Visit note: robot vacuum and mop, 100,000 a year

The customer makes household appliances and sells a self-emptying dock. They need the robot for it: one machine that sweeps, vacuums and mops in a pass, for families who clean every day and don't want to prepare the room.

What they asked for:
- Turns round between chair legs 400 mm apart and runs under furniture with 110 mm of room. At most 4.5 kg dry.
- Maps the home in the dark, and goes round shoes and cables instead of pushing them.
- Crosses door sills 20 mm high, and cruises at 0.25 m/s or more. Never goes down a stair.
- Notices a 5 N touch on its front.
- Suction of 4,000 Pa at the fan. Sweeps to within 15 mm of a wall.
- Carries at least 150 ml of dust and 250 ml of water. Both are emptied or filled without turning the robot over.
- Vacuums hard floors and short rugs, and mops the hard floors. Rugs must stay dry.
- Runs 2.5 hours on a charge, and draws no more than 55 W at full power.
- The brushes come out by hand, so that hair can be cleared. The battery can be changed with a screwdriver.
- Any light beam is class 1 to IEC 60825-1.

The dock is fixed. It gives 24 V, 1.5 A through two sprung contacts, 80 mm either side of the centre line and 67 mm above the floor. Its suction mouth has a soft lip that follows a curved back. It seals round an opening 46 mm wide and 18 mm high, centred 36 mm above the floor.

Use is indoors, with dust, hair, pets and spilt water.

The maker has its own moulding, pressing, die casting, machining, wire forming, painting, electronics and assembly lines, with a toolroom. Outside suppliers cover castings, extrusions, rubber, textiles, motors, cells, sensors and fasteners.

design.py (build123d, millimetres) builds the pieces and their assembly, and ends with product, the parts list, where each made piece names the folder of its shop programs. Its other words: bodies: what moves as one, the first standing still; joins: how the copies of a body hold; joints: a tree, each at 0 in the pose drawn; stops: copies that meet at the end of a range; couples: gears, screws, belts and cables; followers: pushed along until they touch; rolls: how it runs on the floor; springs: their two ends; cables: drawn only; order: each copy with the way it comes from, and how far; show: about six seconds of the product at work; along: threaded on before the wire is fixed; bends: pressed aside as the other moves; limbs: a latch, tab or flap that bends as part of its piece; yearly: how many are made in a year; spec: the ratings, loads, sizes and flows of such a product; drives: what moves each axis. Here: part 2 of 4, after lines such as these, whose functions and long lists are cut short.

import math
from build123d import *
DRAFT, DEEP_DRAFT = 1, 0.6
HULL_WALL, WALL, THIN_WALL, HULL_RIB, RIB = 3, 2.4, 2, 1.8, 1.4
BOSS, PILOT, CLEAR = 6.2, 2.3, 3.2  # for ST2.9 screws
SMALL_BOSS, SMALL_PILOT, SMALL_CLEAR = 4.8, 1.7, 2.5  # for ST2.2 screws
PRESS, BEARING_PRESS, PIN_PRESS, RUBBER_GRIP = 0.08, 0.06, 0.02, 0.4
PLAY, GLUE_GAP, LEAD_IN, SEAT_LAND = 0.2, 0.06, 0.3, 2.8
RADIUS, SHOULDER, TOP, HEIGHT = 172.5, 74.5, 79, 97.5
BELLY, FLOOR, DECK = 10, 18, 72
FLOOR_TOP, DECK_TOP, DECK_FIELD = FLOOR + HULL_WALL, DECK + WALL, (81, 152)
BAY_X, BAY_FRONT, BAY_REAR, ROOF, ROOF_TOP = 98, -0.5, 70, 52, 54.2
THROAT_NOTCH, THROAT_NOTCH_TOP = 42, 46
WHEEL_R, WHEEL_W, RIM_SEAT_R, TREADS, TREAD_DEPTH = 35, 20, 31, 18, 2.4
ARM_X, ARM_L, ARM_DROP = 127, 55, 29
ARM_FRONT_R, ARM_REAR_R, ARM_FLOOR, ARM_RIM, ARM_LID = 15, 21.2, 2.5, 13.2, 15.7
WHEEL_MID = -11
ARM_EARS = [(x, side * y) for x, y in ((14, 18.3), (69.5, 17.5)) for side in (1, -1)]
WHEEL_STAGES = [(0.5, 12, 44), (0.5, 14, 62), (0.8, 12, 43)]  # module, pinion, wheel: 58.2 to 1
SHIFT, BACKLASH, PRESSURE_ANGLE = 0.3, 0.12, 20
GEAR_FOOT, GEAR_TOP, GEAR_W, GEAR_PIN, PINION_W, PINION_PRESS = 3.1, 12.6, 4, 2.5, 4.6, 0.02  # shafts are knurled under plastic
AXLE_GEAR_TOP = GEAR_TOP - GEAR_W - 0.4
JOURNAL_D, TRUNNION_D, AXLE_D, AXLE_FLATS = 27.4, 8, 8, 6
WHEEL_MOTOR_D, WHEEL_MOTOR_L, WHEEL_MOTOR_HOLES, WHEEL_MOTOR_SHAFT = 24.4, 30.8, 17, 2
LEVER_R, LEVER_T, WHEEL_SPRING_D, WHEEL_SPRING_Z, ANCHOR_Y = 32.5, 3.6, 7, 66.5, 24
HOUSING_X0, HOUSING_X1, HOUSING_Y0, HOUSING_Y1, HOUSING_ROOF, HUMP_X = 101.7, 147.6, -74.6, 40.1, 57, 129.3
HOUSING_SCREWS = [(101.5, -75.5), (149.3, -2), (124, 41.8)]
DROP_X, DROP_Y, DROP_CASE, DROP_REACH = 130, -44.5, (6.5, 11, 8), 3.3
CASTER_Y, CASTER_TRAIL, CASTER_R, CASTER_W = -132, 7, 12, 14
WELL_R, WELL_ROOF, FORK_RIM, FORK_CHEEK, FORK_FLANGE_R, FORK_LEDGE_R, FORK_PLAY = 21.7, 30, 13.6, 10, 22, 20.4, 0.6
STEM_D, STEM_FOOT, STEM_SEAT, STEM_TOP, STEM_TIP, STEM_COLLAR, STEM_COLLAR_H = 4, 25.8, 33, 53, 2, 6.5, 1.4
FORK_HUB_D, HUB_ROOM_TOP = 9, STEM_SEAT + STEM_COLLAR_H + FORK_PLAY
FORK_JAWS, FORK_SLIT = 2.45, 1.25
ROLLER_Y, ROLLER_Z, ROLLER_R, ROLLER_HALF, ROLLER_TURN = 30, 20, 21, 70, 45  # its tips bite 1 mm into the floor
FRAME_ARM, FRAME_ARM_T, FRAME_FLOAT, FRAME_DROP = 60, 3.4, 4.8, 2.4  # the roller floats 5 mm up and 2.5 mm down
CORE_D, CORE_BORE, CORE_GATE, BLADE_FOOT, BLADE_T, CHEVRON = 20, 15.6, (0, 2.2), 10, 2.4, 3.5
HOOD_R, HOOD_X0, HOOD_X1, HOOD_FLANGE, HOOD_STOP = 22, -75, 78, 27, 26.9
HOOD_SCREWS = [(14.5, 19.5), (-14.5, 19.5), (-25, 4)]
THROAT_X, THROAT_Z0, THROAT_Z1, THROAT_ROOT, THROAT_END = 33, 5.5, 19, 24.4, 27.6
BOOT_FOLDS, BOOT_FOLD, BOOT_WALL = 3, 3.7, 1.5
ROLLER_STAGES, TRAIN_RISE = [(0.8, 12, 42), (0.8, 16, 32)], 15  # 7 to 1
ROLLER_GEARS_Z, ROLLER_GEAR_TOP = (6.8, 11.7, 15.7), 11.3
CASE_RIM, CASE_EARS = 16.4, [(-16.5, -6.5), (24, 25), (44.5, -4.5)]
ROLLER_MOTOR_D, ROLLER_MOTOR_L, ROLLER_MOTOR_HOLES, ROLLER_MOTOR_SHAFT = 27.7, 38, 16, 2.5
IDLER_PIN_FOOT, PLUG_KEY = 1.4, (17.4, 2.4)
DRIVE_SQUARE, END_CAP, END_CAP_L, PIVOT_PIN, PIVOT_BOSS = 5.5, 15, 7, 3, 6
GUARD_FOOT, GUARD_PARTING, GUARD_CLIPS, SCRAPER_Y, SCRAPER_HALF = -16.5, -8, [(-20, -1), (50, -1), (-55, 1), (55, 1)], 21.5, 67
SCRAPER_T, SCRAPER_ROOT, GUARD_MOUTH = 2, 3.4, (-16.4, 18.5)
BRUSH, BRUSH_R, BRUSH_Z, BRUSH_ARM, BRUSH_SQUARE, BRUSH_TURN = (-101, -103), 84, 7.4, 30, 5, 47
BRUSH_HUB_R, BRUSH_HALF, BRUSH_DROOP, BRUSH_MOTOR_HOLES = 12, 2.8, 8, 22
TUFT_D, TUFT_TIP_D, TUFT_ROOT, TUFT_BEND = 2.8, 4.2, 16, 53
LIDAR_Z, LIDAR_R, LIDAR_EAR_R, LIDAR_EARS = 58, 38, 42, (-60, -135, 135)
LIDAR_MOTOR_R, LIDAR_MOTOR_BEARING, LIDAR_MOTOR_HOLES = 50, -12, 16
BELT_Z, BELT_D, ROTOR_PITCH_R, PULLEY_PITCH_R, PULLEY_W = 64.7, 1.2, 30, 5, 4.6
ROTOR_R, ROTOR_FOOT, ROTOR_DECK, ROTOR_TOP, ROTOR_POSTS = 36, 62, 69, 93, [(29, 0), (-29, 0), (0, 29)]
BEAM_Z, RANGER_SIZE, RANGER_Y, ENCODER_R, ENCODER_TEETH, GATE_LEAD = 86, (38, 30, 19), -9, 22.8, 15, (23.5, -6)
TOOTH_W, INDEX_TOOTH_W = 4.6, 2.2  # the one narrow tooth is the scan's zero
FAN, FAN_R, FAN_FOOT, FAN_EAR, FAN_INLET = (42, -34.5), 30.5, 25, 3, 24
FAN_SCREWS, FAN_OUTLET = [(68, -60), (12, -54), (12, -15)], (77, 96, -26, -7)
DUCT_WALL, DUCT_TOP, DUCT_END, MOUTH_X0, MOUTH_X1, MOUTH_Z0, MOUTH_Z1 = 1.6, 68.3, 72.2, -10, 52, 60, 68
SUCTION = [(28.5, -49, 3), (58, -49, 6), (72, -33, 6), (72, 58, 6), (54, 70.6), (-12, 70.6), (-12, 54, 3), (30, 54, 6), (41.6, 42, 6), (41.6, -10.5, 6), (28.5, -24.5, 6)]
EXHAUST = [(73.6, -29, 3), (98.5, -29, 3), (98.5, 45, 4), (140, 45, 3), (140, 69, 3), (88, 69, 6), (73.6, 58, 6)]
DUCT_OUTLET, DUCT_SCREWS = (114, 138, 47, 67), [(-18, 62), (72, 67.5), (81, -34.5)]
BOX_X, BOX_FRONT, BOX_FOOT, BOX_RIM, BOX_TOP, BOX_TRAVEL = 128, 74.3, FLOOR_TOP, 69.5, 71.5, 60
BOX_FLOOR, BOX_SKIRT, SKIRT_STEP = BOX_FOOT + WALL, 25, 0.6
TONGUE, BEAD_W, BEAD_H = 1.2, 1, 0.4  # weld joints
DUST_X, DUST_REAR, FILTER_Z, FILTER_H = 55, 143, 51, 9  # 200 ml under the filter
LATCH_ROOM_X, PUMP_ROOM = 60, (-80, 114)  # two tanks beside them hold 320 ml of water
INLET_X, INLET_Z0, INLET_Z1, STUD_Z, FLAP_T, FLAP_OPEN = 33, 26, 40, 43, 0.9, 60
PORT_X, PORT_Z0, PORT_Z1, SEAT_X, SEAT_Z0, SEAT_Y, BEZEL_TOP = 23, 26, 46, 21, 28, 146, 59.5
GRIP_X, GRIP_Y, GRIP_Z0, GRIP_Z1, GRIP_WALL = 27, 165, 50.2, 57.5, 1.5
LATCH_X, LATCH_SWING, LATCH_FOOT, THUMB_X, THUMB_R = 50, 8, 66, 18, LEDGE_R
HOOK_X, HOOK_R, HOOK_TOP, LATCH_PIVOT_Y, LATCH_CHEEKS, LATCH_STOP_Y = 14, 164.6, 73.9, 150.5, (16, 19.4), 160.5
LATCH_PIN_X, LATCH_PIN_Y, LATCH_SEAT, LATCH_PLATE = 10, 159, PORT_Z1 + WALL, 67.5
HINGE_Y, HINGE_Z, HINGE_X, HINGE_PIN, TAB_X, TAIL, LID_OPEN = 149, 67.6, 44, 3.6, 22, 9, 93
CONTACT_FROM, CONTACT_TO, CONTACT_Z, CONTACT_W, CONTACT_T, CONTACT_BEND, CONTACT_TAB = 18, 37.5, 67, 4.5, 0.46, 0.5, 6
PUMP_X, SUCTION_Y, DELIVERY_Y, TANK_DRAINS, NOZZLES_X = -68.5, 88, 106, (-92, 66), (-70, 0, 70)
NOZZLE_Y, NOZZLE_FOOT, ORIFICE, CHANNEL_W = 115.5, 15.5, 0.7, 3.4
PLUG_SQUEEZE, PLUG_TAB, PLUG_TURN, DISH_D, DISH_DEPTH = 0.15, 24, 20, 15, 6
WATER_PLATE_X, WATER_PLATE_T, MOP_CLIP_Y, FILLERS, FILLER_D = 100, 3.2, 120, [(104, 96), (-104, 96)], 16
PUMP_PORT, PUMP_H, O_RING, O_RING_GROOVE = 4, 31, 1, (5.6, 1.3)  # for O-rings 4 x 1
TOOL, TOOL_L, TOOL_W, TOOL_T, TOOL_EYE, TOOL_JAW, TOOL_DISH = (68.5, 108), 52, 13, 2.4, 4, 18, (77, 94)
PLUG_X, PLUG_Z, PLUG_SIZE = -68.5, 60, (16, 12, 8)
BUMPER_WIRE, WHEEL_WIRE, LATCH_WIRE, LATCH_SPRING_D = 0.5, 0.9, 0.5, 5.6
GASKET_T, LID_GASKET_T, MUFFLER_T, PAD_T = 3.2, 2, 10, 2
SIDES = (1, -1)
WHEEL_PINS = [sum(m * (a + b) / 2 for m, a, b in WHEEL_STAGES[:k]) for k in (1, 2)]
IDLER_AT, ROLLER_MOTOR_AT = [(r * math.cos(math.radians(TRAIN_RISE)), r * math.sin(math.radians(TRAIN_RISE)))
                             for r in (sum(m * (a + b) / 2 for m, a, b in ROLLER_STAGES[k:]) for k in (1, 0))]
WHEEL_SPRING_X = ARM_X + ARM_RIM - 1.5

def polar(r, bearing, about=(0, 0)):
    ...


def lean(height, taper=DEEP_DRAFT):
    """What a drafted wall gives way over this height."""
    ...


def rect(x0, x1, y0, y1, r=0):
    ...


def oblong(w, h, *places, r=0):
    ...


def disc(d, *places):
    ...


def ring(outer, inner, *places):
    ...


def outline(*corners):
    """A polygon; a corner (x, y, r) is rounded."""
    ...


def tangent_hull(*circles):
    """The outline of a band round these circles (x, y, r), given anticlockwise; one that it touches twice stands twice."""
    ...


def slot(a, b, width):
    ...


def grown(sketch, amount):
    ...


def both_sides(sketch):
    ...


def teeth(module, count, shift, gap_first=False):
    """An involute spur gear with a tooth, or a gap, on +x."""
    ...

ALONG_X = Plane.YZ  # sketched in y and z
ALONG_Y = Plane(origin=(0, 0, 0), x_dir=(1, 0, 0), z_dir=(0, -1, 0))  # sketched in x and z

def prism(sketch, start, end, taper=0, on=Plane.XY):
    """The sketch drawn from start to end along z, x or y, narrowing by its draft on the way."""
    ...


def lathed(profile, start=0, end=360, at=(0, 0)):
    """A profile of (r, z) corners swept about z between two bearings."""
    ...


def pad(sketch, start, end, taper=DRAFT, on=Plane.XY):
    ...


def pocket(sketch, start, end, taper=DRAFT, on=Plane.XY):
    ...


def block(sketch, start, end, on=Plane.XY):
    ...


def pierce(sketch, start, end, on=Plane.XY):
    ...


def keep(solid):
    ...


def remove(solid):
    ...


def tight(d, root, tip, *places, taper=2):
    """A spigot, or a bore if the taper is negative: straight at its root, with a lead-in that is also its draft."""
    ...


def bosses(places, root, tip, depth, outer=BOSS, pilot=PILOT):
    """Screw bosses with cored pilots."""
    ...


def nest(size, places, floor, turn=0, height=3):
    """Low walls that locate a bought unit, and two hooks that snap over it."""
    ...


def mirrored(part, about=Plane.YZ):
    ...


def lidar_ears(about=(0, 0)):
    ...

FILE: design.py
# ---------------------------------------------------------------- wheel modules
def housing_plan(inside=0):
    x0, x1, y0, y1 = HOUSING_X0 + inside, HOUSING_X1 - inside, HOUSING_Y0 + inside, HOUSING_Y1 - inside
    return outline((x0, y0, 4 - inside), (x1, y0, 9 - inside), (x1, y1, 9 - inside), (x0, y1, 4 - inside))


def housing_body(inside=0):
    """A low roof over the arm and a hump over the wheel."""
    hump = prism(rect(HOUSING_X0 + inside, HUMP_X + 0.4 - inside, -37 + inside, 37 - inside), FLOOR_TOP, TOP, DEEP_DRAFT) & prism(disc(2 * (WHEEL_R + 3.5 - inside), (0, WHEEL_R)), 90, 140, on=ALONG_X)
    return prism(housing_plan(inside), FLOOR_TOP, HOUSING_ROOF + THIN_WALL - inside, DEEP_DRAFT) + hump


def housing_notches():
    """Half bearings for the arm's journal and trunnion, open below."""
    notch = lambda d, x0: prism(disc(d + 0.3, (-ARM_L, WHEEL_R)) + rect(-ARM_L - d / 2 - 0.15, -ARM_L + d / 2 + 0.15, FLOOR_TOP, WHEEL_R), x0 - 1, x0 + 4, on=ALONG_X)
    return notch(JOURNAL_D, HOUSING_X0) + notch(TRUNNION_D, HOUSING_X1 - 3)


def hook_window():
    return prism(rect(WHEEL_SPRING_X - 2, WHEEL_SPRING_X + 2, ANCHOR_Y + 3.2, ANCHOR_Y + 6.5), HOUSING_ROOF - 1, WHEEL_SPRING_Z + 2, DEEP_DRAFT)


DROP_NEST = DROP_CASE, [(DROP_X, DROP_Y + DROP_CASE[1] / 2)], HOUSING_ROOF + THIN_WALL


def make_left_wheel_housing():
    roof = HOUSING_ROOF + THIN_WALL
    tilt = math.radians(ARM_DROP / 2)
    drop_stop = -ARM_L + (roof - WHEEL_R) * math.tan(tilt) + LEVER_T / 2 / math.cos(tilt)
    with BuildPart() as housing:
        add(housing_body())
        pad(disc(BOSS + 0.3, *HOUSING_SCREWS), FLOOR_TOP, 30)
        remove(housing_body(THIN_WALL))
        remove(housing_notches())
        pocket(disc(PILOT + 0.05, *HOUSING_SCREWS), FLOOR_TOP, 28.5, 0.5)
        nest(*DROP_NEST, height=1.2)
        pierce(rect(ARM_X - 0.6, ARM_X + ARM_RIM + 0.6, -68, drop_stop), HOUSING_ROOF, roof)
        # the spring's anchor, with a gusset, and a barb over the window
        pad(oblong(HULL_RIB, 12, (WHEEL_SPRING_X, ANCHOR_Y - 5)), roof, WHEEL_SPRING_Z - WHEEL_SPRING_D / 2 - PLAY)
        pad(rect(WHEEL_SPRING_X - 1.6, WHEEL_SPRING_X + 1.6, ANCHOR_Y, ANCHOR_Y + 3.5, 0.6), roof, WHEEL_SPRING_Z + 4, 0.5)
        block(rect(WHEEL_SPRING_X - 1.2, WHEEL_SPRING_X + 1.2, ANCHOR_Y + 3, ANCHOR_Y + 5.5), WHEEL_SPRING_Z + 2, WHEEL_SPRING_Z + 4)
        remove(hook_window())
    return housing.part


def make_right_wheel_housing():
    return mirrored(make_left_wheel_housing())


def arm_plan(inside=0):
    return tangent_hull((0, 0, ARM_FRONT_R - inside), (ARM_L, 0, ARM_REAR_R - inside))


def make_left_wheel_arm():
    """The gear case is the swing arm; the motor's sleeve is its inner journal."""
    pins, upright = [(x, 0) for x in WHEEL_PINS], Rot(0, 0, ARM_DROP / 2)
    with BuildPart() as arm:
        pad(arm_plan(), ARM_RIM, 0)
        pad(disc(SMALL_BOSS + 0.4, *ARM_EARS), ARM_RIM, 4)
        block(rect(ARM_L - 7, ARM_L + 7, ARM_REAR_R - 2.2, HOUSING_ROOF - WHEEL_R), ARM_RIM - 3, ARM_RIM)  # bears on the housing's roof
        pad(upright * rect(-LEVER_T / 2, LEVER_T / 2, 13.5, 28.3), ARM_RIM, 0, 0.5)
        block(upright * outline((LEVER_T / 2, 24), (LEVER_T / 2, 30.5), (1.2, 36.3), (-3.4, 36.3), (-3.4, 34.7), (-LEVER_T / 2, 34.1), (-LEVER_T / 2, 24)), ARM_RIM - 3, ARM_RIM)  # the spring's hook
        pocket(arm_plan(THIN_WALL), ARM_RIM, ARM_FLOOR)
        pad(disc(29.4), 0, -22.9, 0.7)
        pad(disc(JOURNAL_D), -22.9, -26.5)
        pocket(disc(WHEEL_MOTOR_D + 0.7), -26.5, 0, 0.7)
        pad(disc(20.4, (ARM_L, 0)), 0, -4.2)
        pad(ring(38, 35, (ARM_L, 0)), 0, -3)  # dust collar
        block(disc(5.4, *pins), ARM_FLOOR, GEAR_FOOT - PLAY)
        remove(tight(16 - BEARING_PRESS, -3, ARM_FLOOR, (ARM_L, 0), taper=-2))  # seat of bearing 688
        pocket(disc(13.6, (ARM_L, 0)), -4.2, -3, 2)
        pierce(disc(6.5) + disc(CLEAR, *[(0, side * WHEEL_MOTOR_HOLES / 2) for side in SIDES]), -4.2, ARM_FLOOR)
        pierce(disc(GEAR_PIN - PIN_PRESS, *pins), 0.8, GEAR_FOOT)
        pocket(disc(SMALL_PILOT + 0.05, *ARM_EARS), ARM_RIM, 5.5, 0.5)
    return arm.part


def make_right_wheel_arm():
    return mirrored(make_left_wheel_arm(), Plane.XZ)


def make_arm_cover():
    pins = [(x, 0) for x in WHEEL_PINS]
    with BuildPart() as cover:
        pad(arm_plan() + disc(SMALL_BOSS + 0.4, *ARM_EARS), ARM_RIM, ARM_LID)
        pad(disc(11), ARM_LID, 18.2)
        block(disc(TRUNNION_D), 18.2, 21)
        block(disc(5.4, *pins), GEAR_TOP + PLAY, ARM_RIM)
        pocket(disc(4.6), ARM_RIM, 19)
        pierce(disc(GEAR_PIN + 0.05, *pins), GEAR_TOP, 14.8)
        pierce(disc(6 + PLAY, (ARM_L, 0)) + disc(SMALL_CLEAR, *ARM_EARS), GEAR_TOP, ARM_LID)
    return cover.part


def pinion(stage, shaft):
    with BuildPart() as gear:
        block(teeth(*stage[:2], SHIFT) - disc(shaft), 0, PINION_W)
        pocket(disc(shaft + 2 * LEAD_IN), 0, 2 * LEAD_IN, 45)
    return gear.part


def make_wheel_pinion():
    """Moulded, since the encoder leaves no room to support the shaft's tail while a brass one is pressed on."""
    return pinion(WHEEL_STAGES[0], WHEEL_MOTOR_SHAFT - PINION_PRESS)


def make_roller_pinion():
    return pinion(ROLLER_STAGES[0], ROLLER_MOTOR_SHAFT - PINION_PRESS)


def gear_wheel(stage, start, end, hub):
    """The large wheel of a stage, with a gap facing its pinion and a web between hub and rim."""
    module, _, count = stage
    block(teeth(module, count, -SHIFT, count % 2 == 0), start, end)
    web, depth = ring(module * (count - 3.1) - 3.6, hub), (end - start - 2) / 2
    pocket(web, start, start + depth)
    pocket(web, end, end - depth)


def make_first_gear():
    with BuildPart() as gear:
        gear_wheel(WHEEL_STAGES[0], GEAR_FOOT, GEAR_FOOT + GEAR_W, 9)
        block(teeth(*WHEEL_STAGES[1][:2], SHIFT), GEAR_FOOT + GEAR_W, GEAR_TOP)
        pierce(disc(GEAR_PIN + 0.1), GEAR_FOOT, GEAR_TOP)
    return gear.part


def make_second_gear():
    with BuildPart() as gear:
        gear_wheel(WHEEL_STAGES[1], GEAR_TOP - GEAR_W, GEAR_TOP, 12.4)
        block(teeth(*WHEEL_STAGES[2][:2], SHIFT), GEAR_FOOT, GEAR_TOP - GEAR_W)
        pierce(disc(GEAR_PIN + 0.1), GEAR_FOOT, GEAR_TOP)
    return gear.part


def axle_end(margin=0):
    return disc(AXLE_D + margin) & oblong(AXLE_FLATS + margin, 20)


def make_axle_gear():
    with BuildPart() as gear:
        gear_wheel(WHEEL_STAGES[2], GEAR_FOOT, AXLE_GEAR_TOP, 10)
        block(disc(10), 2, GEAR_FOOT)
        block(disc(AXLE_D + BEARING_PRESS), -4.6, 2)
        pad(axle_end(), -4.6, WHEEL_MID + 1)
        pad(disc(6.15), AXLE_GEAR_TOP, ARM_LID, 0.7)
        pad(disc(AXLE_D), AXLE_GEAR_TOP, ARM_RIM - PLAY, 0.7)  # a shoulder against the cover takes the wheel's side force
        pocket(disc(PILOT + 0.1), WHEEL_MID + 1, 0, 0.7)
        pocket(disc(3.4), ARM_LID, 1.5, 0.7)
    return gear.part


def rim_seat(half=WHEEL_W / 2):
    """The crowned face on which the tyre is moulded."""
    return [(RIM_SEAT_R - 0.4, WHEEL_MID - half), (RIM_SEAT_R, WHEEL_MID), (RIM_SEAT_R - 0.4, WHEEL_MID + half)]


def make_wheel_hub():
    z0, z1, inner = WHEEL_MID - WHEEL_W / 2, WHEEL_MID + WHEEL_W / 2, RIM_SEAT_R - 2.4
    with BuildPart() as hub:
        add(lathed([(CLEAR / 2, WHEEL_MID - 1), (inner - 0.2, WHEEL_MID - 1), (inner, z0), *rim_seat(), (inner, z1), (inner - 0.2, WHEEL_MID + 1), (CLEAR / 2, WHEEL_MID + 1)]))
        pad(disc(12.6), WHEEL_MID + 1, -4.8)
        pocket(axle_end(0.1), -4.8, WHEEL_MID + 1)
        pad(ring(42.6, 39.6), WHEEL_MID + 1, z1 - 0.5)  # runs round the arm's dust collar
        pad(ring(12, 9) + [Rot(0, 0, 60 * k) * rect(5.5, inner + 0.5, -0.8, 0.8) for k in range(6)], WHEEL_MID - 1, z0 + 2)
    return hub.part


def tread(phase):
    step, root = 360 / TREADS, WHEEL_R - TREAD_DEPTH
    blocks = [Rot(0, 0, (k + phase) * step) * outline((root - 1, -4), (WHEEL_R + 1, -2.8), (WHEEL_R + 1, 2.8), (root - 1, 4)) for k in range(TREADS)]
    return (disc(2 * root) + blocks) & disc(2 * WHEEL_R)


def make_tyre():
    with BuildPart() as tyre:
        for side in SIDES:
            pad(tread((1 - side) / 4), WHEEL_MID, WHEEL_MID + side * WHEEL_W / 2, 0.5)
        remove(lathed([(0, WHEEL_MID - WHEEL_W / 2), *rim_seat(), (0, WHEEL_MID + WHEEL_W / 2)]))
    return tyre.part


# ---------------------------------------------------------------- caster
def roller_notch():
    return prism(oblong(CASTER_W + 0.6, 18, (0, CASTER_TRAIL + 9)), FORK_RIM, 23.5, DRAFT)


def axle_slots():
    """The axle snaps up into both cheeks. They are slit ahead of its crown, so that the front legs give and the rear ones bear the load."""
    slit = lambda rear, top: prism(rect(-FORK_CHEEK - 1, FORK_CHEEK + 1, CASTER_TRAIL - FORK_JAWS / 2, CASTER_TRAIL + rear), CASTER_R - 4, top, 0.5)
    mouth = outline((CASTER_TRAIL - 2.2, CASTER_R - 4), (CASTER_TRAIL + 2.2, CASTER_R - 4), (CASTER_TRAIL + 1.1, CASTER_R - 1.8), (CASTER_TRAIL - 1.1, CASTER_R - 1.8))
    return slit(FORK_JAWS / 2, CASTER_R) + [slit(FORK_SLIT - FORK_JAWS / 2, CASTER_R + 8), prism(mouth, -FORK_CHEEK - 1, FORK_CHEEK + 1, on=ALONG_X)]


def make_caster_fork():
    """Its flange lies over the bottom cover; a hand prises the roller out with its axle."""
    hub, bore = FORK_HUB_D / 2, (STEM_D - PRESS) / 2
    with BuildPart() as fork:
        flange = [(FORK_FLANGE_R, FORK_RIM), (FORK_FLANGE_R - 0.05, FORK_RIM + 1.8), (19.45, FORK_RIM + 1.8)]
        add(lathed([(17.5, FORK_RIM), *flange, (19.2, 28, 4), (hub, 28), (hub - 0.1, STEM_SEAT), (bore, STEM_SEAT), (bore, STEM_FOOT), (17.25, STEM_FOOT, 2)]))
        remove(roller_notch())
        pad(both_sides(rect(CASTER_W / 2 + PLAY, FORK_CHEEK + 0.15, CASTER_TRAIL - 4.2, CASTER_TRAIL + 4.2, 0.5)), STEM_FOOT, CASTER_R - 4, 0.5)
        remove(axle_slots())
        pierce(disc(PIVOT_PIN - PIN_PRESS, (CASTER_TRAIL, CASTER_R)), -11, 11, ALONG_X)
    return fork.part


def make_caster_roller():
    half, bore = CASTER_W / 2, (PIVOT_PIN + PLAY) / 2
    side = [(CASTER_R - 0.5, half - 0.5), (CASTER_R - 2.4, half - 0.5), (CASTER_R - 2.6, 1), (3.7, 1), (3.5, half), (bore + 0.07, half)]
    with BuildPart() as roller:
        add(lathed([(CASTER_R, 0), *side, (bore, 0), *[(r, -z) for r, z in reversed(side)]]))
    return roller.part


def stem_profile():
    r, collar, top = STEM_D / 2, STEM_COLLAR / 2, STEM_SEAT + STEM_COLLAR_H
    return [(0, STEM_FOOT), (r, STEM_FOOT), (r, STEM_SEAT), (collar, STEM_SEAT), (collar, top), (r, top), (r, STEM_TOP - 0.8), (STEM_TIP / 2, STEM_TOP), (0, STEM_TOP)]


def make_caster_stem():
    """The robot's weight bears on its small tip, so that it swivels freely, and goes through its collar into the fork."""
    with BuildPart() as stem:
        add(lathed(stem_profile()))
    return stem.part


# ---------------------------------------------------------------- main roller, about its axis
def throat(margin=0):
    return rect(-THROAT_X - margin, THROAT_X + margin, THROAT_Z0 - margin, THROAT_Z1 + margin, 2.5 + margin)


def throat_bore():
    return prism(throat(0.1), THROAT_END, 0, 0.5, ALONG_Y)


def hood_room():
    return prism(disc(2 * HOOD_R), HOOD_X0 - 5, HOOD_X1, on=ALONG_X) & prism(rect(HOOD_X0 - 5, HOOD_X1, -30, 30), 0, 30, DRAFT)


def cap_notch():
    return prism(oblong(8, END_CAP + PLAY + 0.1, (HOOD_X1 + 1, 0)), 0, (END_CAP + PLAY) / 2, 0.5)


def make_roller_hood():
    end = HOOD_X1 + THIN_WALL
    with BuildPart() as hood:
        block(disc(2 * (HOOD_R + THIN_WALL)), HOOD_X0, end, ALONG_X)
        keep(prism(rect(HOOD_X0 - 5, end, -30, 30), 0, 30, DRAFT))
        pad(rect(HOOD_X0, end, -HOOD_FLANGE, HOOD_FLANGE), 0, THIN_WALL, 0)
        block(Sketch() + [oblong(3, 3, (x + way * 7.2, side * HOOD_FLANGE)) for x, side in GUARD_CLIPS[1:3] for way in SIDES], 0, THIN_WALL)  # locate the guard's clips
        block(outline((-THROAT_X - 2.4, 0), (THROAT_X + 2.4, 0), (THROAT_X + 2, THROAT_Z1 + 2, 4), (-THROAT_X - 2, THROAT_Z1 + 2, 4)), 10, THROAT_ROOT, ALONG_Y)
        pad(throat(1.65), THROAT_ROOT, THROAT_END, 0.5, ALONG_Y)
        for y, z in HOOD_SCREWS:
            block(disc(SMALL_BOSS, (-y, z)) + rect(-y - SMALL_BOSS / 2, -y + SMALL_BOSS / 2, max(z - 6, 0), z), HOOD_X0, HOOD_X0 + 8, ALONG_X)
        pad(oblong(2.8, 4, (-40, 0), (40, 0)), HOOD_R, HOOD_STOP)  # meet the bay's roof at full float
        # the pivot arm on the left, which a gusset joins to the hood's end wall
        gusset = outline((-FRAME_ARM, 0), (-10, 0), (-10, 14), (-20, 14), (-29, 5), (-FRAME_ARM, 4))
        add(prism(rect(HOOD_X1, HOOD_X1 + FRAME_ARM_T, -FRAME_ARM, -16), 0, 14, DRAFT) & prism(gusset, HOOD_X1, HOOD_X1 + FRAME_ARM_T, on=ALONG_X))
        pad(rect(HOOD_X1, HOOD_X1 + FRAME_ARM_T, -FRAME_ARM, -HOOD_R - 3), 0, -4)
        block(disc(8, (-FRAME_ARM, 0)), HOOD_X1, HOOD_X1 + PIVOT_BOSS, ALONG_X)
        remove(hood_room())
        remove(throat_bore())
        remove(cap_notch())
        pierce(disc(PIVOT_PIN - PIN_PRESS, (-FRAME_ARM, 0)), HOOD_X1, HOOD_X1 + PIVOT_BOSS, ALONG_X)
        pierce(disc(SMALL_PILOT, *[(-y, z) for y, z in HOOD_SCREWS]), HOOD_X0, HOOD_X0 + 6.5, ALONG_X)
    return hood.part


def case_plan(inside=0):
    output, idler, motor = (0, 0, 16.2 - inside), (*IDLER_AT, 20.2 - inside), (*ROLLER_MOTOR_AT, 14 - inside)
    return tangent_hull(output, idler, motor, idler)


def roller_motor_screws():
    return [polar(side * ROLLER_MOTOR_HOLES / 2, TRAIN_RISE, ROLLER_MOTOR_AT) for side in SIDES]


def make_gear_case():
    """Closes the hood's right end, and carries the roller's motor, gears and bearing."""
    ears = disc(SMALL_BOSS + 0.4, *CASE_EARS)
    with BuildPart() as case:
        end_wall = disc(2 * (HOOD_R + THIN_WALL)) & rect(-30, 30, GUARD_FOOT, 30)
        pad(case_plan(-0.1) + disc(SMALL_BOSS + 0.6, *CASE_EARS) + end_wall + disc(SMALL_BOSS + 1, *HOOD_SCREWS) + slot((40, 0), (FRAME_ARM, 0), 8.2), 0, THIN_WALL)
        pad(case_plan() + ears, THIN_WALL, CASE_RIM, 0.7)
        pocket(case_plan(1.9), CASE_RIM, THIN_WALL, 0.7)
        pad(disc(20), THIN_WALL, 6.2)
        pad(disc(7, IDLER_AT), THIN_WALL, 6.6)
        pad(disc(8, (FRAME_ARM, 0)), THIN_WALL, PIVOT_BOSS)
        remove(tight(16 - BEARING_PRESS, 1.2, 6.2, taper=-2))  # seat of bearing 688
        pocket(disc(13.6), 1.2, 0, 2)
        pierce(disc(PIVOT_PIN - PIN_PRESS, IDLER_AT), IDLER_PIN_FOOT, 6.6)
        pierce(disc(10.1, ROLLER_MOTOR_AT) + disc(2.8, *roller_motor_screws()) + disc(SMALL_CLEAR, *HOOD_SCREWS) + disc(PIVOT_PIN - PIN_PRESS, (FRAME_ARM, 0)), 0, PIVOT_BOSS)
        pocket(disc(SMALL_PILOT + 0.05, *CASE_EARS), CASE_RIM, CASE_RIM - 6, 0.7)
    return case.part

def make_gear_case_lid():
    with BuildPart() as lid:
        pad(case_plan() + disc(SMALL_BOSS + 0.4, *CASE_EARS), CASE_RIM, CASE_RIM + THIN_WALL)
        block(disc(7, IDLER_AT), CASE_RIM - 0.5, CASE_RIM)
        pad(disc(6, IDLER_AT), CASE_RIM + THIN_WALL, CASE_RIM + THIN_WALL + 0.6)
        pierce(disc(PIVOT_PIN + 0.05, IDLER_AT), CASE_RIM - 1, IDLER_PIN_FOOT + 16 + PLAY)
        pierce(disc(SMALL_CLEAR, *CASE_EARS), CASE_RIM, CASE_RIM + THIN_WALL)
    return lid.part


def make_roller_idler():
    foot, step, top = ROLLER_GEARS_Z
    with BuildPart() as gear:
        gear_wheel(ROLLER_STAGES[0], step, top, 15.4)
        block(teeth(*ROLLER_STAGES[1][:2], SHIFT), foot, step)
        pocket(ring(9.4, 6.4), top, foot + 2.2)
        pierce(disc(PIVOT_PIN + 0.1), foot, top)
    return gear.part


def make_roller_gear():
    with BuildPart() as gear:
        gear_wheel(ROLLER_STAGES[1], ROLLER_GEARS_Z[0], ROLLER_GEAR_TOP, 10)
        block(disc(10), 6.2, ROLLER_GEARS_Z[0])
        block(disc(AXLE_D + BEARING_PRESS), 0, 6.2)
        pad(oblong(DRIVE_SQUARE, DRIVE_SQUARE, r=0.5), 0, -7.5, 0.5)
        pocket(disc(3.2), ROLLER_GEAR_TOP, -6, 0.5)
    return gear.part


def guard_room():
    section = outline((-HOOD_R, 0), (0.3 - HOOD_R, -9), (-17, GUARD_FOOT + THIN_WALL), (18.8, GUARD_FOOT + THIN_WALL), (18.9, -11.5), (HOOD_R - 0.2, -9), (HOOD_R, 0))
    return prism(section, HOOD_X0 - 5, HOOD_X1, on=ALONG_X) & prism(rect(HOOD_X0 - 5, HOOD_X1, -30, 30), 0, -30, DRAFT)


def cap_pocket():
    return prism(rect(HOOD_X1 - 1, HOOD_X1 + 7.2, -(END_CAP + PLAY) / 2, (END_CAP + PLAY) / 2), 0, -(END_CAP + PLAY) / 2, 0.5)


def clip_windows():
    return prism(Sketch() + [rect(x - 3.4, x + 3.4, side * (HOOD_R + 3.4), side * (HOOD_FLANGE + 0.3)) for x, side in GUARD_CLIPS], GUARD_PARTING - 1, THIN_WALL, 0.5)


def make_roller_guard():
    """Clips under the hood, and holds the roller's end cap in. Pinching the tabs of the rear clips lets it go."""
    half, arm = HOOD_R + 2.2, HOOD_FLANGE + 0.1
    section = outline((0.2 - half, 0), (-half, GUARD_PARTING), (0.1 - half, -9.8), (-18, GUARD_FOOT), (half - 0.2, GUARD_FOOT, 1), (half, GUARD_PARTING), (half - 0.2, 0))
    nose = rect(HOOD_X1, HOOD_X1 + 9.2, -END_CAP / 2 - 2.1, END_CAP / 2 + 2.1, 1)
    with BuildPart() as guard:
        block(section, HOOD_X0, HOOD_X1 + 3, ALONG_X)
        keep(Part() + [prism(rect(HOOD_X0 + PLAY, HOOD_X1 + 2.2, -30, 30), GUARD_PARTING, end, DRAFT) for end in (0, GUARD_FOOT)])
        pad(nose, GUARD_PARTING, 0)
        pad(nose, GUARD_PARTING, -END_CAP / 2 - 2.1)
        remove(guard_room() + cap_pocket())
        for x, side in GUARD_CLIPS:
            block(rect(x - 5.5, x + 5.5, side * (half - 1), side * (arm + 1.6)), GUARD_PARTING - RIB / 2, GUARD_PARTING + RIB / 2)
            pad(rect(x - 5.5, x + 5.5, side * arm, side * (arm + 1.6)), GUARD_PARTING + RIB / 2, 4.6, 0.5)
            if side > 0:
                pad(rect(x - 5.5, x + 5.5, arm + 0.3, arm + 1.6), GUARD_PARTING - RIB / 2, GUARD_FOOT + 1.5, 0.5)
            block(outline((side * (arm + 0.5), THIN_WALL), (side * (arm - 0.7), THIN_WALL), (side * (arm - 0.7), 2.6), (side * (arm + 0.5), 4.6)), x - 3, x + 3, ALONG_X)
        remove(clip_windows())
        pierce(rect(-ROLLER_HALF + 1, ROLLER_HALF - 1, *GUARD_MOUTH, 2), GUARD_FOOT, GUARD_FOOT + THIN_WALL)
        pocket(oblong(2 * SCRAPER_HALF + PLAY, SCRAPER_T - RUBBER_GRIP / 2, (0, SCRAPER_Y)), GUARD_FOOT, GUARD_FOOT + SCRAPER_ROOT, 0.5)
    return guard.part


def scraper_section():
    """The floor pushes its root against the end of the guard's groove; its lip trails."""
    root = [(SCRAPER_T / 2, GUARD_FOOT), (SCRAPER_T / 2, GUARD_FOOT + SCRAPER_ROOT), (-SCRAPER_T / 2, GUARD_FOOT + SCRAPER_ROOT), (-SCRAPER_T / 2, GUARD_FOOT)]
    return [(SCRAPER_Y + y, z) for y, z in (*root, (1, -ROLLER_Z), (1.8, -ROLLER_Z))]


def make_scraper():
    with BuildPart() as scraper:
        block(outline(*scraper_section()), -SCRAPER_HALF, SCRAPER_HALF, ALONG_X)
    return scraper.part


def boot_stations():
    """Places along the throat, each with the boot's margin round the throat's bore: cuff, folds, waist and lip."""
    wall, face = BAY_REAR - ROLLER_Y, BOX_FRONT + lean(BOX_RIM - ROLLER_Z - THROAT_Z0) - ROLLER_Y
    folds = [(THROAT_END + k * (wall - THROAT_END) / (2 * BOOT_FOLDS), 1.65 + BOOT_FOLD * (k % 2)) for k in range(2 * BOOT_FOLDS)]
    return [(THROAT_ROOT + PLAY, 1.65), *folds, (wall, 1), (wall + THIN_WALL, 1), (face - 0.6, 2.2), (face + 0.4, 2.2)]


def boot_body(wall):
    with BuildPart() as body:
        loft([Plane.XZ.offset(-y) * throat(margin + wall) for y, margin in boot_stations()], ruled=True)
    return body.part


def make_boot():
    """A bellows on the hood's throat. Its flange sits in the notch of the chassis, and its flared lip seals on the box."""
    wall = BAY_REAR - ROLLER_Y
    flange = lambda half: rect(-half, half, FLOOR - ROLLER_Z + 0.5, THROAT_NOTCH_TOP - ROLLER_Z)
    with BuildPart() as boot:
        block(flange(THROAT_NOTCH - 0.1), wall, wall + HULL_WALL, ALONG_Y)
        block(flange(THROAT_NOTCH + 2), wall + HULL_WALL, wall + HULL_WALL + 1.1, ALONG_Y)
        pierce(oblong(2 * THROAT_X + 10, 60), wall + THIN_WALL, wall + 6, ALONG_Y)
        add(boot_body(BOOT_WALL))
        remove(boot_body(0))
    return boot.part


def chevron(width, overrun=0):
    end = ROLLER_HALF - 3 + overrun
    return outline((-end, CHEVRON - width / 2), (0, -CHEVRON - width / 2), (end, CHEVRON - width / 2), (end, CHEVRON + width / 2), (0, -CHEVRON + width / 2), (-end, CHEVRON + width / 2))


def core_bores():
    bore = [(0, 1), (CORE_BORE / 2 - 0.6, 1), (CORE_BORE / 2, ROLLER_HALF - 8), (CORE_BORE / 2, ROLLER_HALF), (0, ROLLER_HALF)]
    return [Rot(0, side * 90, 0) * lathed(bore) for side in SIDES]


def make_roller_core():
    with BuildPart() as core:
        block(disc(CORE_D), -ROLLER_HALF, ROLLER_HALF, ALONG_X)
        holder = prism(chevron(BLADE_T + 2.8, 1.5), 6.5, BLADE_FOOT + 3, DRAFT) - prism(chevron(BLADE_T), BLADE_FOOT, BLADE_FOOT + 3)
        add([Rot(90 * k, 0, 0) * holder for k in range(4)])
        pad(disc(3.6, CORE_GATE), BLADE_FOOT - 1, BLADE_FOOT + 3)
        remove(core_bores())
        pocket(oblong(PLUG_KEY[0] + PLAY, PLUG_KEY[1] + PLAY), -ROLLER_HALF, 5 - ROLLER_HALF, 0.5, ALONG_X)
    return core.part


def roller_strip(root, taper):
    with BuildPart() as strip:
        block(chevron(root), BLADE_FOOT, BLADE_FOOT + 3)
        pad(chevron(root), BLADE_FOOT + 3, ROLLER_R, taper)
        keep(prism(disc(2 * ROLLER_R), -ROLLER_HALF, ROLLER_HALF, on=ALONG_X))
    return strip.part


def make_roller_blade():
    return roller_strip(BLADE_T - GLUE_GAP, 5)


def roller_plug():
    """Along z from the core's end: a spigot in the core and a hair guard outside it."""
    block(disc(CORE_BORE + PRESS), -7, 0)
    pad(disc(27), 0, THIN_WALL)


def make_drive_plug():
    with BuildPart() as plug:
        roller_plug()
        pad(Rot(0, 0, -TRAIN_RISE) * oblong(*PLUG_KEY), 0, -4.8)
        pocket(ring(12.4, 9.6), -7, 0)
        pierce(oblong(DRIVE_SQUARE + 0.1, DRIVE_SQUARE + 0.1, r=0.5), -4.5, THIN_WALL)
    return plug.part


def make_idle_plug():
    with BuildPart() as plug:
        roller_plug()
        pad(disc(6.8), THIN_WALL, HOOD_X1 - ROLLER_HALF)
        block(disc(5 + BEARING_PRESS), HOOD_X1 - ROLLER_HALF, HOOD_X1 - ROLLER_HALF + 5)  # seat of bearing 685
        pocket(disc(11.6), -7, 0)
        pocket(disc(2.4), 0, 11, 0.5)
    return plug.part


def make_end_cap():
    with BuildPart() as cap:
        pad(oblong(END_CAP, END_CAP, r=2), 0, END_CAP_L, 0.5)
        pierce(disc(11 - BEARING_PRESS), 0, 5)  # seat of bearing 685
        pierce(disc(8.8), 5, 5.6)
    return cap.part


# ---------------------------------------------------------------- side brush
def droop(r):
    """The height of a side brush arm's axis at this radius, off the floor."""
    return BRUSH_Z - lean(r - BRUSH_HUB_R, BRUSH_DROOP)


def bundle(*sections):
    with BuildPart() as body:
        loft([Plane.YZ.offset(x) * disc(d, (0, z)) for x, z, d in sections], ruled=True)
    return body.part


def make_tuft(free=False):
    """A bought bundle of nylon bristles, along x from the brush's axis. Free, it reaches 5 mm below the floor, which bends its outer 30 mm flat."""
    root, waist = [(x, droop(x), TUFT_D) for x in (TUFT_ROOT, BRUSH_ARM + 1)], 3.4
    return bundle(*root, (BRUSH_R, droop(BRUSH_R), TUFT_TIP_D)) if free else bundle(*root, (TUFT_BEND, waist / 2, waist), (BRUSH_R, TUFT_TIP_D / 2, TUFT_TIP_D))


def make_brush_hub():
    with BuildPart() as hub:
        add(lathed([(0, BRUSH_Z - BRUSH_HALF), (BRUSH_HUB_R - 0.2, BRUSH_Z - BRUSH_HALF, 1.5), (BRUSH_HUB_R, BRUSH_Z), (BRUSH_HUB_R - 0.2, BRUSH_Z + BRUSH_HALF, 1), (5.8, BRUSH_Z + BRUSH_HALF), (5.6, 14.5), (0, 14.5)]))
        arm = bundle(*[(x, droop(x), 4.8) for x in (BRUSH_HUB_R - 1.6, BRUSH_ARM)]) - make_tuft(free=True)
        add([Rot(0, 0, 120 * k) * arm for k in range(3)])
        pocket(ring(18.6, 12), BRUSH_Z + BRUSH_HALF, BRUSH_Z - 0.4)
        pierce(oblong(BRUSH_SQUARE - RUBBER_GRIP, BRUSH_SQUARE - RUBBER_GRIP, r=0.5), BRUSH_Z, 14.5)
    return hub.part


# ---------------------------------------------------------------- lidar, about its axis
LIDAR_MOTOR_AT = polar(LIDAR_MOTOR_R, LIDAR_MOTOR_BEARING)


def lidar_motor_screws():
    return [(LIDAR_MOTOR_AT[0] + side * LIDAR_MOTOR_HOLES / 2, LIDAR_MOTOR_AT[1]) for side in SIDES]


def make_lidar_base():
    top, plan = LIDAR_Z + THIN_WALL, lambda inside: tangent_hull((0, 0, LIDAR_R - inside), (*LIDAR_MOTOR_AT, 14 - inside))
    with BuildPart() as base:
        pad(plan(0) + [slot(polar(LIDAR_R - 4, b), polar(LIDAR_EAR_R, b), 7.5) for b in LIDAR_EARS], LIDAR_Z, top)
        pad(plan(0.1) - plan(1.4) - disc(7, *lidar_ears()), top, top + 2.5)
        pad(disc(23), top, ROTOR_FOOT, 2)
        add(tight(20 - GLUE_GAP, ROTOR_FOOT, ROTOR_DECK, taper=1))  # seat of bearing 6804
        pad(Sketch() + [Rot(0, 0, k * 360 / ENCODER_TEETH) * oblong(RIB, TOOTH_W if k else INDEX_TOOTH_W, (ENCODER_R, 0)) for k in range(ENCODER_TEETH)], top, top + 5)
        pocket(disc(16.3), ROTOR_DECK, top, 0.7)
        pierce(disc(10) + disc(6.4, LIDAR_MOTOR_AT) + disc(2.2, *lidar_motor_screws()) + disc(CLEAR, *lidar_ears()), LIDAR_Z, top)
    return base.part


def belt_groove(pitch_r):
    with BuildPart() as groove:
        with Locations((0, 0, BELT_Z)):
            Torus(pitch_r + 0.05, BELT_D / 2 + 0.05)
        block(ring(2 * pitch_r + 10, 2 * pitch_r + 0.1), BELT_Z - BELT_D / 2 - 0.05, BELT_Z + BELT_D / 2 + 0.05)
    return groove.part


def make_lidar_rotor():
    top = ROTOR_DECK + THIN_WALL
    with BuildPart() as rotor:
        pad(disc(2 * ROTOR_R), ROTOR_DECK, top)
        pad(ring(2 * ROTOR_PITCH_R + 1.4, 2 * ROTOR_PITCH_R - 5.4), ROTOR_DECK, ROTOR_FOOT)
        remove(belt_groove(ROTOR_PITCH_R))
        pad(disc(36), ROTOR_DECK, ROTOR_FOOT)
        remove(tight(32 + GLUE_GAP, ROTOR_DECK, ROTOR_FOOT, taper=-1))  # seat of bearing 6804
        pocket(disc(28.6), ROTOR_DECK, ROTOR_DECK + 0.5, 5)
        pad(oblong(RANGER_SIZE[0] + 3, RANGER_SIZE[1] + 3, (0, RANGER_Y), r=1) - oblong(RANGER_SIZE[0] + 0.1, RANGER_SIZE[1] + 0.1, (0, RANGER_Y)) - oblong(14, 10, (0, 7)), top, top + 2)
        pierce(disc(15.1) + disc(3, GATE_LEAD), ROTOR_DECK, top)
        bosses(ROTOR_POSTS, top, ROTOR_TOP - 4, 6, SMALL_BOSS, SMALL_PILOT)
    return rotor.part


def ranger_window():
    return oblong(34, 9, (0, BEAM_Z), r=3)


def make_rotor_cover():
    foot, wall = ROTOR_DECK + THIN_WALL, 1.6
    with BuildPart() as cover:
        add(lathed([(ROTOR_R - wall, foot), (ROTOR_R, foot), (ROTOR_R - 0.4, ROTOR_TOP, 2.2), (0, ROTOR_TOP), (0, ROTOR_TOP - wall), (ROTOR_R - wall - 0.4, ROTOR_TOP - wall, 0.6)]))
        pad(disc(7.6, *ROTOR_POSTS), ROTOR_TOP - wall, ROTOR_TOP - 4)
        pocket(disc(4.8, *ROTOR_POSTS), ROTOR_TOP, ROTOR_TOP - 2.2)
        pierce(disc(SMALL_CLEAR, *ROTOR_POSTS), ROTOR_TOP - 4, ROTOR_TOP)
        pierce(ranger_window(), -40, -25, ALONG_Y)
    return cover.part


def make_lidar_pulley():
    with BuildPart() as pulley:
        block(disc(2 * PULLEY_PITCH_R + 2), BELT_Z - PULLEY_W / 2, BELT_Z + PULLEY_W / 2)
        remove(belt_groove(PULLEY_PITCH_R))
        pierce(disc(2 - PINION_PRESS), BELT_Z - PULLEY_W / 2, BELT_Z + PULLEY_W / 2)
    return pulley.part


def make_belt():
    path = tangent_hull((0, 0, ROTOR_PITCH_R), (*LIDAR_MOTOR_AT, PULLEY_PITCH_R)).wire()
    with BuildPart() as belt:
        sweep(Plane(path @ 0, z_dir=path % 0) * disc(BELT_D), path)
    return belt.part


# ---------------------------------------------------------------- air ducts
def duct_plan():
    return grown(outline(*SUCTION), DUCT_WALL) + grown(outline(*EXHAUST), DUCT_WALL)


def duct_mouth():
    return prism(rect(MOUTH_X0, MOUTH_X1, DUCT_END - 3, DUCT_END + 2), DUCT_TOP, MOUTH_Z0, DRAFT)


def make_duct():
    """Two channels side by side: from the filter to the fan, and from the fan to the left vents."""
    floor = ROOF_TOP + DUCT_WALL
    with BuildPart() as duct:
        for channel in (SUCTION, EXHAUST):
            pad(grown(outline(*channel), DUCT_WALL), DUCT_TOP, ROOF_TOP, DEEP_DRAFT)
        for channel in (SUCTION, EXHAUST):
            pocket(outline(*channel), DUCT_TOP, floor, DEEP_DRAFT)
        remove(duct_mouth())
        pierce(disc(FAN_INLET + 1, FAN) + rect(*FAN_OUTLET, 2) + rect(*DUCT_OUTLET, 2), ROOF_TOP, floor)
    return duct.part


def make_duct_lid():
    with BuildPart() as lid:
        block(duct_plan() + disc(10, *DUCT_SCREWS[::2]) + outline((58, 66), (72, 57), (84, 66), (84, 70.6), (58, 70.6)), DUCT_TOP, DUCT_TOP + DUCT_WALL)
        for channel in (SUCTION, EXHAUST):  # tongues for the weld
            inner = outline(*[corner[:2] for corner in channel])
            block((grown(inner, -0.1) - grown(inner, -1.2)) & oblong(300, 30, (0, 15)), DUCT_TOP - 1.2, DUCT_TOP)
        pierce(disc(SMALL_CLEAR, *DUCT_SCREWS), DUCT_TOP, DUCT_TOP + DUCT_WALL)
    return lid.part


def make_fan_gasket():
    x0, x1, y0, y1 = FAN_OUTLET
    with BuildPart() as gasket:
        plan = disc(FAN_INLET + 9, FAN) + rect(x0 - 3.5, x1 + 3.5, y0 - 3.5, y1 + 3.5, 3) + rect(FAN[0] + 8, x0, y0 - 3.5, y0 + 3)
        block(plan - disc(FAN_INLET + 1, FAN) - rect(*FAN_OUTLET, 2), 0, GASKET_T)
    return gasket.part


def make_mouth_gasket():
    with BuildPart() as gasket:
        block(rect(MOUTH_X0 - 3.2, MOUTH_X1 + 3.2, MOUTH_Z0 - 3.2, MOUTH_Z1 + 3.2, 2) - rect(MOUTH_X0, MOUTH_X1, MOUTH_Z0, MOUTH_Z1, 1), 0, GASKET_T)
    return gasket.part


def make_muffler():
    x0, x1, y0, y1 = DUCT_OUTLET
    with BuildPart() as foam:
        block(rect(x0 - 3, x1 + 3, y0 - 3, y1 + 2.8, 3), 0, MUFFLER_T)
    return foam.part


# ---------------------------------------------------------------- dust and water box
def box_plan(inside=0):
    return disc(2 * (RADIUS - inside)) & rect(inside - BOX_X, BOX_X - inside, BOX_FRONT + inside, 200)


def box_r(z):
    return RADIUS - lean(BOX_RIM - z)


def dust_room(inside=0):
    return rect(inside - DUST_X, DUST_X - inside, BOX_FRONT + WALL + inside, DUST_REAR - inside, max(2 - inside, 0.4))


def pump_ports():
    return [(PUMP_X, SUCTION_Y), (PUMP_X, DELIVERY_Y)]


def dry_room(margin=0):
    """The pump's bay, a way for its wires, and the latch's room."""
    wall, (pump_x, pump_y) = -DUST_X - THIN_WALL + margin, PUMP_ROOM
    rear = DUST_REAR + THIN_WALL - margin
    return outline((pump_x - margin, 60), (wall, 60), (wall, rear), (LATCH_ROOM_X + margin, rear), (LATCH_ROOM_X + margin, 180), (-63 - margin, 180), (-63 - margin, pump_y + margin), (pump_x - margin, pump_y + margin))


def tanks(inside=0):
    return box_plan(WALL + inside) - dry_room(THIN_WALL + inside) - rect(-DUST_X - THIN_WALL - inside, DUST_X + THIN_WALL + inside, 60, 180)


def contact_pillars(margin=0):
    return both_sides(Rot(0, 0, 180 - CONTACT_TO) * rect(-2.4 - margin, 2.4 + margin, 1 - RADIUS, CONTACT_TAB + 2.2 + margin - RADIUS))


def channels(width):
    """One joins both tanks to the pump; the other leads from the pump to the middle of the row of nozzles."""
    runs = [[(x, SUCTION_Y) for x in TANK_DRAINS], [(PUMP_X, DELIVERY_Y), (0, DELIVERY_Y)], [(0, DELIVERY_Y), (0, NOZZLE_Y)], [(x, NOZZLE_Y) for x in NOZZLES_X[::2]]]
    return Sketch() + [slot(a, b, width) for a, b in runs]


def weld_beads(margin=0):
    """Energy directors round the channels, drawn as they lie melted into their grooves in the box."""
    return channels(CHANNEL_W + 2 + 2 * (BEAD_W + margin)) - channels(CHANNEL_W + 2 - 2 * margin)


def grip(margin=0):
    return rect(-GRIP_X - margin, GRIP_X + margin, GRIP_Z0 - margin, GRIP_Z1 + margin, 2.5 + margin)


def grip_window(reach=180):
    return prism(grip(GRIP_WALL + 0.1), 166.5, reach, on=ALONG_Y)


def studs(half):
    return [(x, STUD_Z) for x in (4 - half, 0, half - 4)]


def front_openings():
    return rect(-INLET_X, INLET_X, INLET_Z0, INLET_Z1, 2) + disc(2.5, *studs(INLET_X)) + rect(MOUTH_X0, MOUTH_X1, MOUTH_Z0, MOUTH_Z1 - 0.5, 1) + oblong(PLUG_SIZE[0] + GLUE_GAP, PLUG_SIZE[2] + GLUE_GAP, (PLUG_X, PLUG_Z))


def port_passage(reach=180):
    """The emptying port, and behind it the seat of its flap."""
    tunnel = prism(rect(-PORT_X - 0.4, PORT_X + 0.4, PORT_Z0 - 0.4, PORT_Z1 + 0.4, 2), 180, SEAT_Y, DEEP_DRAFT, ALONG_Y)
    seat = prism(rect(-SEAT_X, SEAT_X, SEAT_Z0, INLET_Z1, 2) + disc(2.5, *studs(SEAT_X)), DUST_REAR - 1, SEAT_Y, on=ALONG_Y)
    return tunnel + seat + (prism(rect(-PORT_X - 0.4, PORT_X + 0.4, PORT_Z0 - 0.4, PORT_Z1 + 0.4, 2), 180, reach, on=ALONG_Y) if reach > 180 else None)


def rim_notches():
    """For the latch's bar, and for the tabs of the charging strips."""
    at = lambda bearing, way: Rot(0, 0, 180 - bearing) * rect(-way * 0.9, way * 0.35, -RADIUS - 2, CONTACT_TAB - RADIUS + 0.3)
    bar = prism(rect(-LATCH_X - 0.3, LATCH_X + 0.3, 161, 180) - disc(2 * 169), LATCH_FOOT - lean(RADIUS + 1 - LATCH_PIVOT_Y, LATCH_SWING) - 0.4, BOX_RIM)
    return bar + prism(both_sides(at(CONTACT_FROM, -1) + at(CONTACT_TO, 1)), CONTACT_Z - CONTACT_W / 2 - 0.1, BOX_RIM)


def box_rooms():
    return prism(dust_room() + tanks() + (dry_room() & box_plan(WALL)), BOX_RIM, BOX_FLOOR, DEEP_DRAFT)


def make_box():
    pins = [(side * LATCH_PIN_X, LATCH_PIN_Y) for side in SIDES]
    tunnel_top, over = PORT_Z1 + WALL, math.radians(LID_OPEN - 90)
    latch_stop = LATCH_PLATE - lean(LATCH_STOP_Y + 1.85 - LATCH_PIVOT_Y, LATCH_SWING)
    skirt = both_sides(outline((29, BOX_FOOT), (140, BOX_FOOT), (140, BOX_SKIRT), (44, BOX_SKIRT), (38, BOX_SKIRT + 5)))
    tail_stop = HINGE_Y - HINGE_PIN / 2 * math.cos(over) - TAIL * math.sin(over) + lean(HINGE_Z - TAIL - BOX_FLOOR, 0.5)
    with BuildPart() as box:
        pad(box_plan(), BOX_RIM, BOX_FOOT, DEEP_DRAFT)
        remove(prism(skirt, 100, 180, on=ALONG_Y) - prism(disc(2 * (RADIUS - SKIRT_STEP)), BOX_RIM, BOX_FOOT, DEEP_DRAFT))
        remove(box_rooms())
        # what stands inside: tunnel, the latch's cheeks, stop and spring cups, hinge posts, lid stops, filter ledges and the contacts' pillars
        pad(rect(-PORT_X - 2.7, PORT_X + 2.7, DUST_REAR + 1, 180) & disc(2 * (RADIUS - 1)), BOX_FLOOR, tunnel_top, DEEP_DRAFT)
        pad(both_sides(rect(*LATCH_CHEEKS, DUST_REAR + 1, LATCH_PIVOT_Y + 3.6)), tunnel_top, BOX_RIM, 0.5)
        pad(disc(4, (0, LATCH_STOP_Y)), tunnel_top, latch_stop, 0.5)
        pad(ring(LATCH_SPRING_D + 2.8, LATCH_SPRING_D + PLAY, *pins), LATCH_SEAT, LATCH_SEAT + 6, 0.5)
        pad(both_sides(rect(HINGE_X - PLAY, HINGE_X + 3.6, DUST_REAR + 1, HINGE_Y + 5.6)), BOX_FLOOR, BOX_RIM, 0.5)
        pad(both_sides(rect(HINGE_X - 13, HINGE_X - 10, DUST_REAR + 1, tail_stop)), BOX_FLOOR, HINGE_Z - TAIL + 3, 0.5)
        pad(both_sides(oblong(5, 1.8, (DUST_X - 2, 90), (DUST_X - 2, 130))), BOX_FLOOR, FILTER_Z, 0.5)
        pad(contact_pillars(), BOX_FLOOR, BOX_RIM, 0.5)
        pocket(rect(-PORT_X, PORT_X, SEAT_Y, 167, 2), BOX_FOOT, PORT_Z0 - WALL)
        remove(port_passage())
        remove(grip_window())
        pierce(weld_beads(0.05), BOX_FOOT, BOX_FOOT + BEAD_H)
        pierce(both_sides(oblong(5, HINGE_PIN + PLAY, (sum(LATCH_CHEEKS) / 2, LATCH_PIVOT_Y))), LATCH_PLATE - (HINGE_PIN + PLAY) / 2, BOX_RIM)
        pierce(front_openings(), BOX_FRONT - 1, BOX_FRONT + 3.4, ALONG_Y)
        remove(rim_notches())
        pierce(both_sides(oblong(5, HINGE_PIN + PLAY, (HINGE_X + 1.5, HINGE_Y))), HINGE_Z - (HINGE_PIN + PLAY) / 2, BOX_RIM)
        pierce(disc(3, *[(x, SUCTION_Y) for x in TANK_DRAINS]) + disc(PUMP_PORT + PLAY, *pump_ports()), BOX_FOOT, BOX_FLOOR)
        pierce(disc(O_RING_GROOVE[0], *pump_ports()), BOX_FLOOR - O_RING_GROOVE[1], BOX_FLOOR)
    return box.part


def on_filler(side):
    return Pos(*FILLERS[side < 0]) * Rot(0, 0, side * PLUG_TURN)


def make_box_top():
    """Its tongues are shear joints all round both tanks, drawn as welded, without the 0.2 that melts."""
    shrunk = -lean(BOX_RIM - BOX_FLOOR, 0.5)
    plug_room = lambda margin: Sketch() + [on_filler(side) * (disc(FILLER_D + 9 + 2 * margin) + slot((0, 0), (0, PLUG_TAB), 11 + 2 * margin)) for side in SIDES]
    dishes = lambda margin: disc(DISH_D + 2 * margin, TOOL_DISH) + [on_filler(side) * disc(DISH_D + 2 * margin, (0, PLUG_TAB)) for side in SIDES]
    with BuildPart() as top:
        lid_room = rect(-DUST_X - PLAY, DUST_X + PLAY, 60, HINGE_Y - 1.4) + both_sides(rect(TAB_X - 0.3, HINGE_X + 0.1, 140, HINGE_Y + 6))
        latch_room = (rect(-LATCH_X - 0.3, LATCH_X + 0.3, 150, 180) - disc(2 * 167.7)) + rect(-HOOK_X - PLAY, HOOK_X + PLAY, HOOK_R - 1, 180)
        block(box_plan() - lid_room - latch_room, BOX_RIM, BOX_TOP)
        block(tanks() - contact_pillars(shrunk) - (tanks(TONGUE) - contact_pillars(shrunk + TONGUE)), BOX_RIM - TONGUE, BOX_RIM)
        pad(disc(3.4, (PUMP_X + 2, DELIVERY_Y - 5)), BOX_RIM, BOX_FLOOR + PUMP_H)  # holds the pump down
        # fillers and the cleaning tool's tray, each with a dish for a fingertip
        pad(plug_room(THIN_WALL), BOX_RIM, BOX_RIM - 1.5)
        pad(disc(FILLER_D + 3.6, *FILLERS), BOX_RIM - 1.5, BOX_RIM - 3)
        pad(oblong(TOOL_W + 4.6, TOOL_L + 4.6, TOOL, r=3), BOX_RIM, BOX_TOP - TOOL_T - THIN_WALL)
        pad(dishes(THIN_WALL), BOX_RIM, BOX_TOP - DISH_DEPTH - THIN_WALL)
        pierce(plug_room(0), BOX_TOP - 1.5, BOX_TOP)
        pierce(disc(FILLER_D, *FILLERS), BOX_RIM - 3, BOX_TOP)
        pierce(oblong(TOOL_W + 1, TOOL_L + 1, TOOL, r=1.2) - disc(TOOL_EYE + PRESS, TOOL), BOX_TOP - TOOL_T, BOX_TOP)
        pocket(dishes(0), BOX_TOP, BOX_TOP - DISH_DEPTH)
    return top.part


def blade_plan():
    return rect(-5.5, 2.5, 13, 19)


def make_cleaning_tool():
    """A comb at one end, and at the other a guarded slot with a blade that cuts hair off the roller. Two springy jaws grip the tray's peg with 3 N each.."""
    with BuildPart() as tool:
        block(oblong(TOOL_W, TOOL_L, r=1) - disc(TOOL_EYE) - slot((-1.5, 16), (-1.5, TOOL_L), 3), 0, TOOL_T)
        pierce(oblong(1.2, 16, *[(2.8 * k - 4.2, -TOOL_L / 2) for k in range(4)]), 0, TOOL_T)
        pierce(oblong(1.2, TOOL_JAW) + (oblong(9, TOOL_JAW, r=0.5) - oblong(4, TOOL_JAW) - disc(TOOL_EYE + 2.6)), 0, TOOL_T)
        pierce(blade_plan(), TOOL_T - 0.8, TOOL_T)
    return tool.part


def make_fill_plug():
    """It seals on one narrow band, and is peeled out by its tab."""
    r, vent, flange = FILLER_D / 2, 0.4, 1.4
    with BuildPart() as plug:
        band = [(r - 0.6, -4.5), (r + PLUG_SQUEEZE, -3.2), (r + PLUG_SQUEEZE, -2), (r - 0.05, -1.6), (r - 0.05, 0)]
        add(lathed([(vent, 0), (r - 1.8, 0), (r - 1.7, -4.5), *band, (r + 4, 0), (r + 4, flange), (vent, flange)]))
        block(slot((0, r), (0, PLUG_TAB - 6), 10), 0, flange)
    return plug.part


def make_dust_lid():
    """Hinged behind the filter, which its ribs hold down."""
    tab, pin = (TAB_X, HINGE_X - PLAY), HINGE_PIN / 2
    front = outline((DUST_REAR, HINGE_Z - pin), (HINGE_Y - pin - 0.2, HINGE_Z - pin), (HINGE_Y - pin - 0.4, BOX_RIM), (DUST_REAR, BOX_RIM))
    knuckle = disc(2 * (BOX_TOP - HINGE_Z), (HINGE_Y, HINGE_Z)) - front - rect(0, 200, 0, HINGE_Z - pin) + rect(HINGE_Y, HINGE_Y + TAIL, HINGE_Z - pin, HINGE_Z + pin)
    with BuildPart() as lid:
        block(rect(-DUST_X, DUST_X, BOX_FRONT, DUST_REAR + 1.6, 1) + both_sides(rect(*tab, DUST_REAR, HINGE_Y)) + oblong(16, 5, (-34, BOX_FRONT), r=1.5), BOX_RIM, BOX_TOP)
        for side in SIDES:
            block(knuckle, side * tab[0], side * tab[1], ALONG_X)
            block(disc(HINGE_PIN, (HINGE_Y, HINGE_Z)), side * tab[1], side * (HINGE_X + 3), ALONG_X)
        block(dust_room(RIB) - dust_room(2 * RIB), BOX_RIM - LID_GASKET_T, BOX_RIM)
        pad(both_sides(oblong(RIB, 30, (DUST_X - 1.5 * RIB, 105))), BOX_RIM - LID_GASKET_T, FILTER_Z + FILTER_H, 0.5)
    return lid.part


def make_lid_gasket():
    """Round the lid's skirt, squeezed by 30% in the mouth of the dust room.."""
    with BuildPart() as gasket:
        block(dust_room(RIB - LID_GASKET_T) - dust_room(RIB), 0, LID_GASKET_T)
    return gasket.part
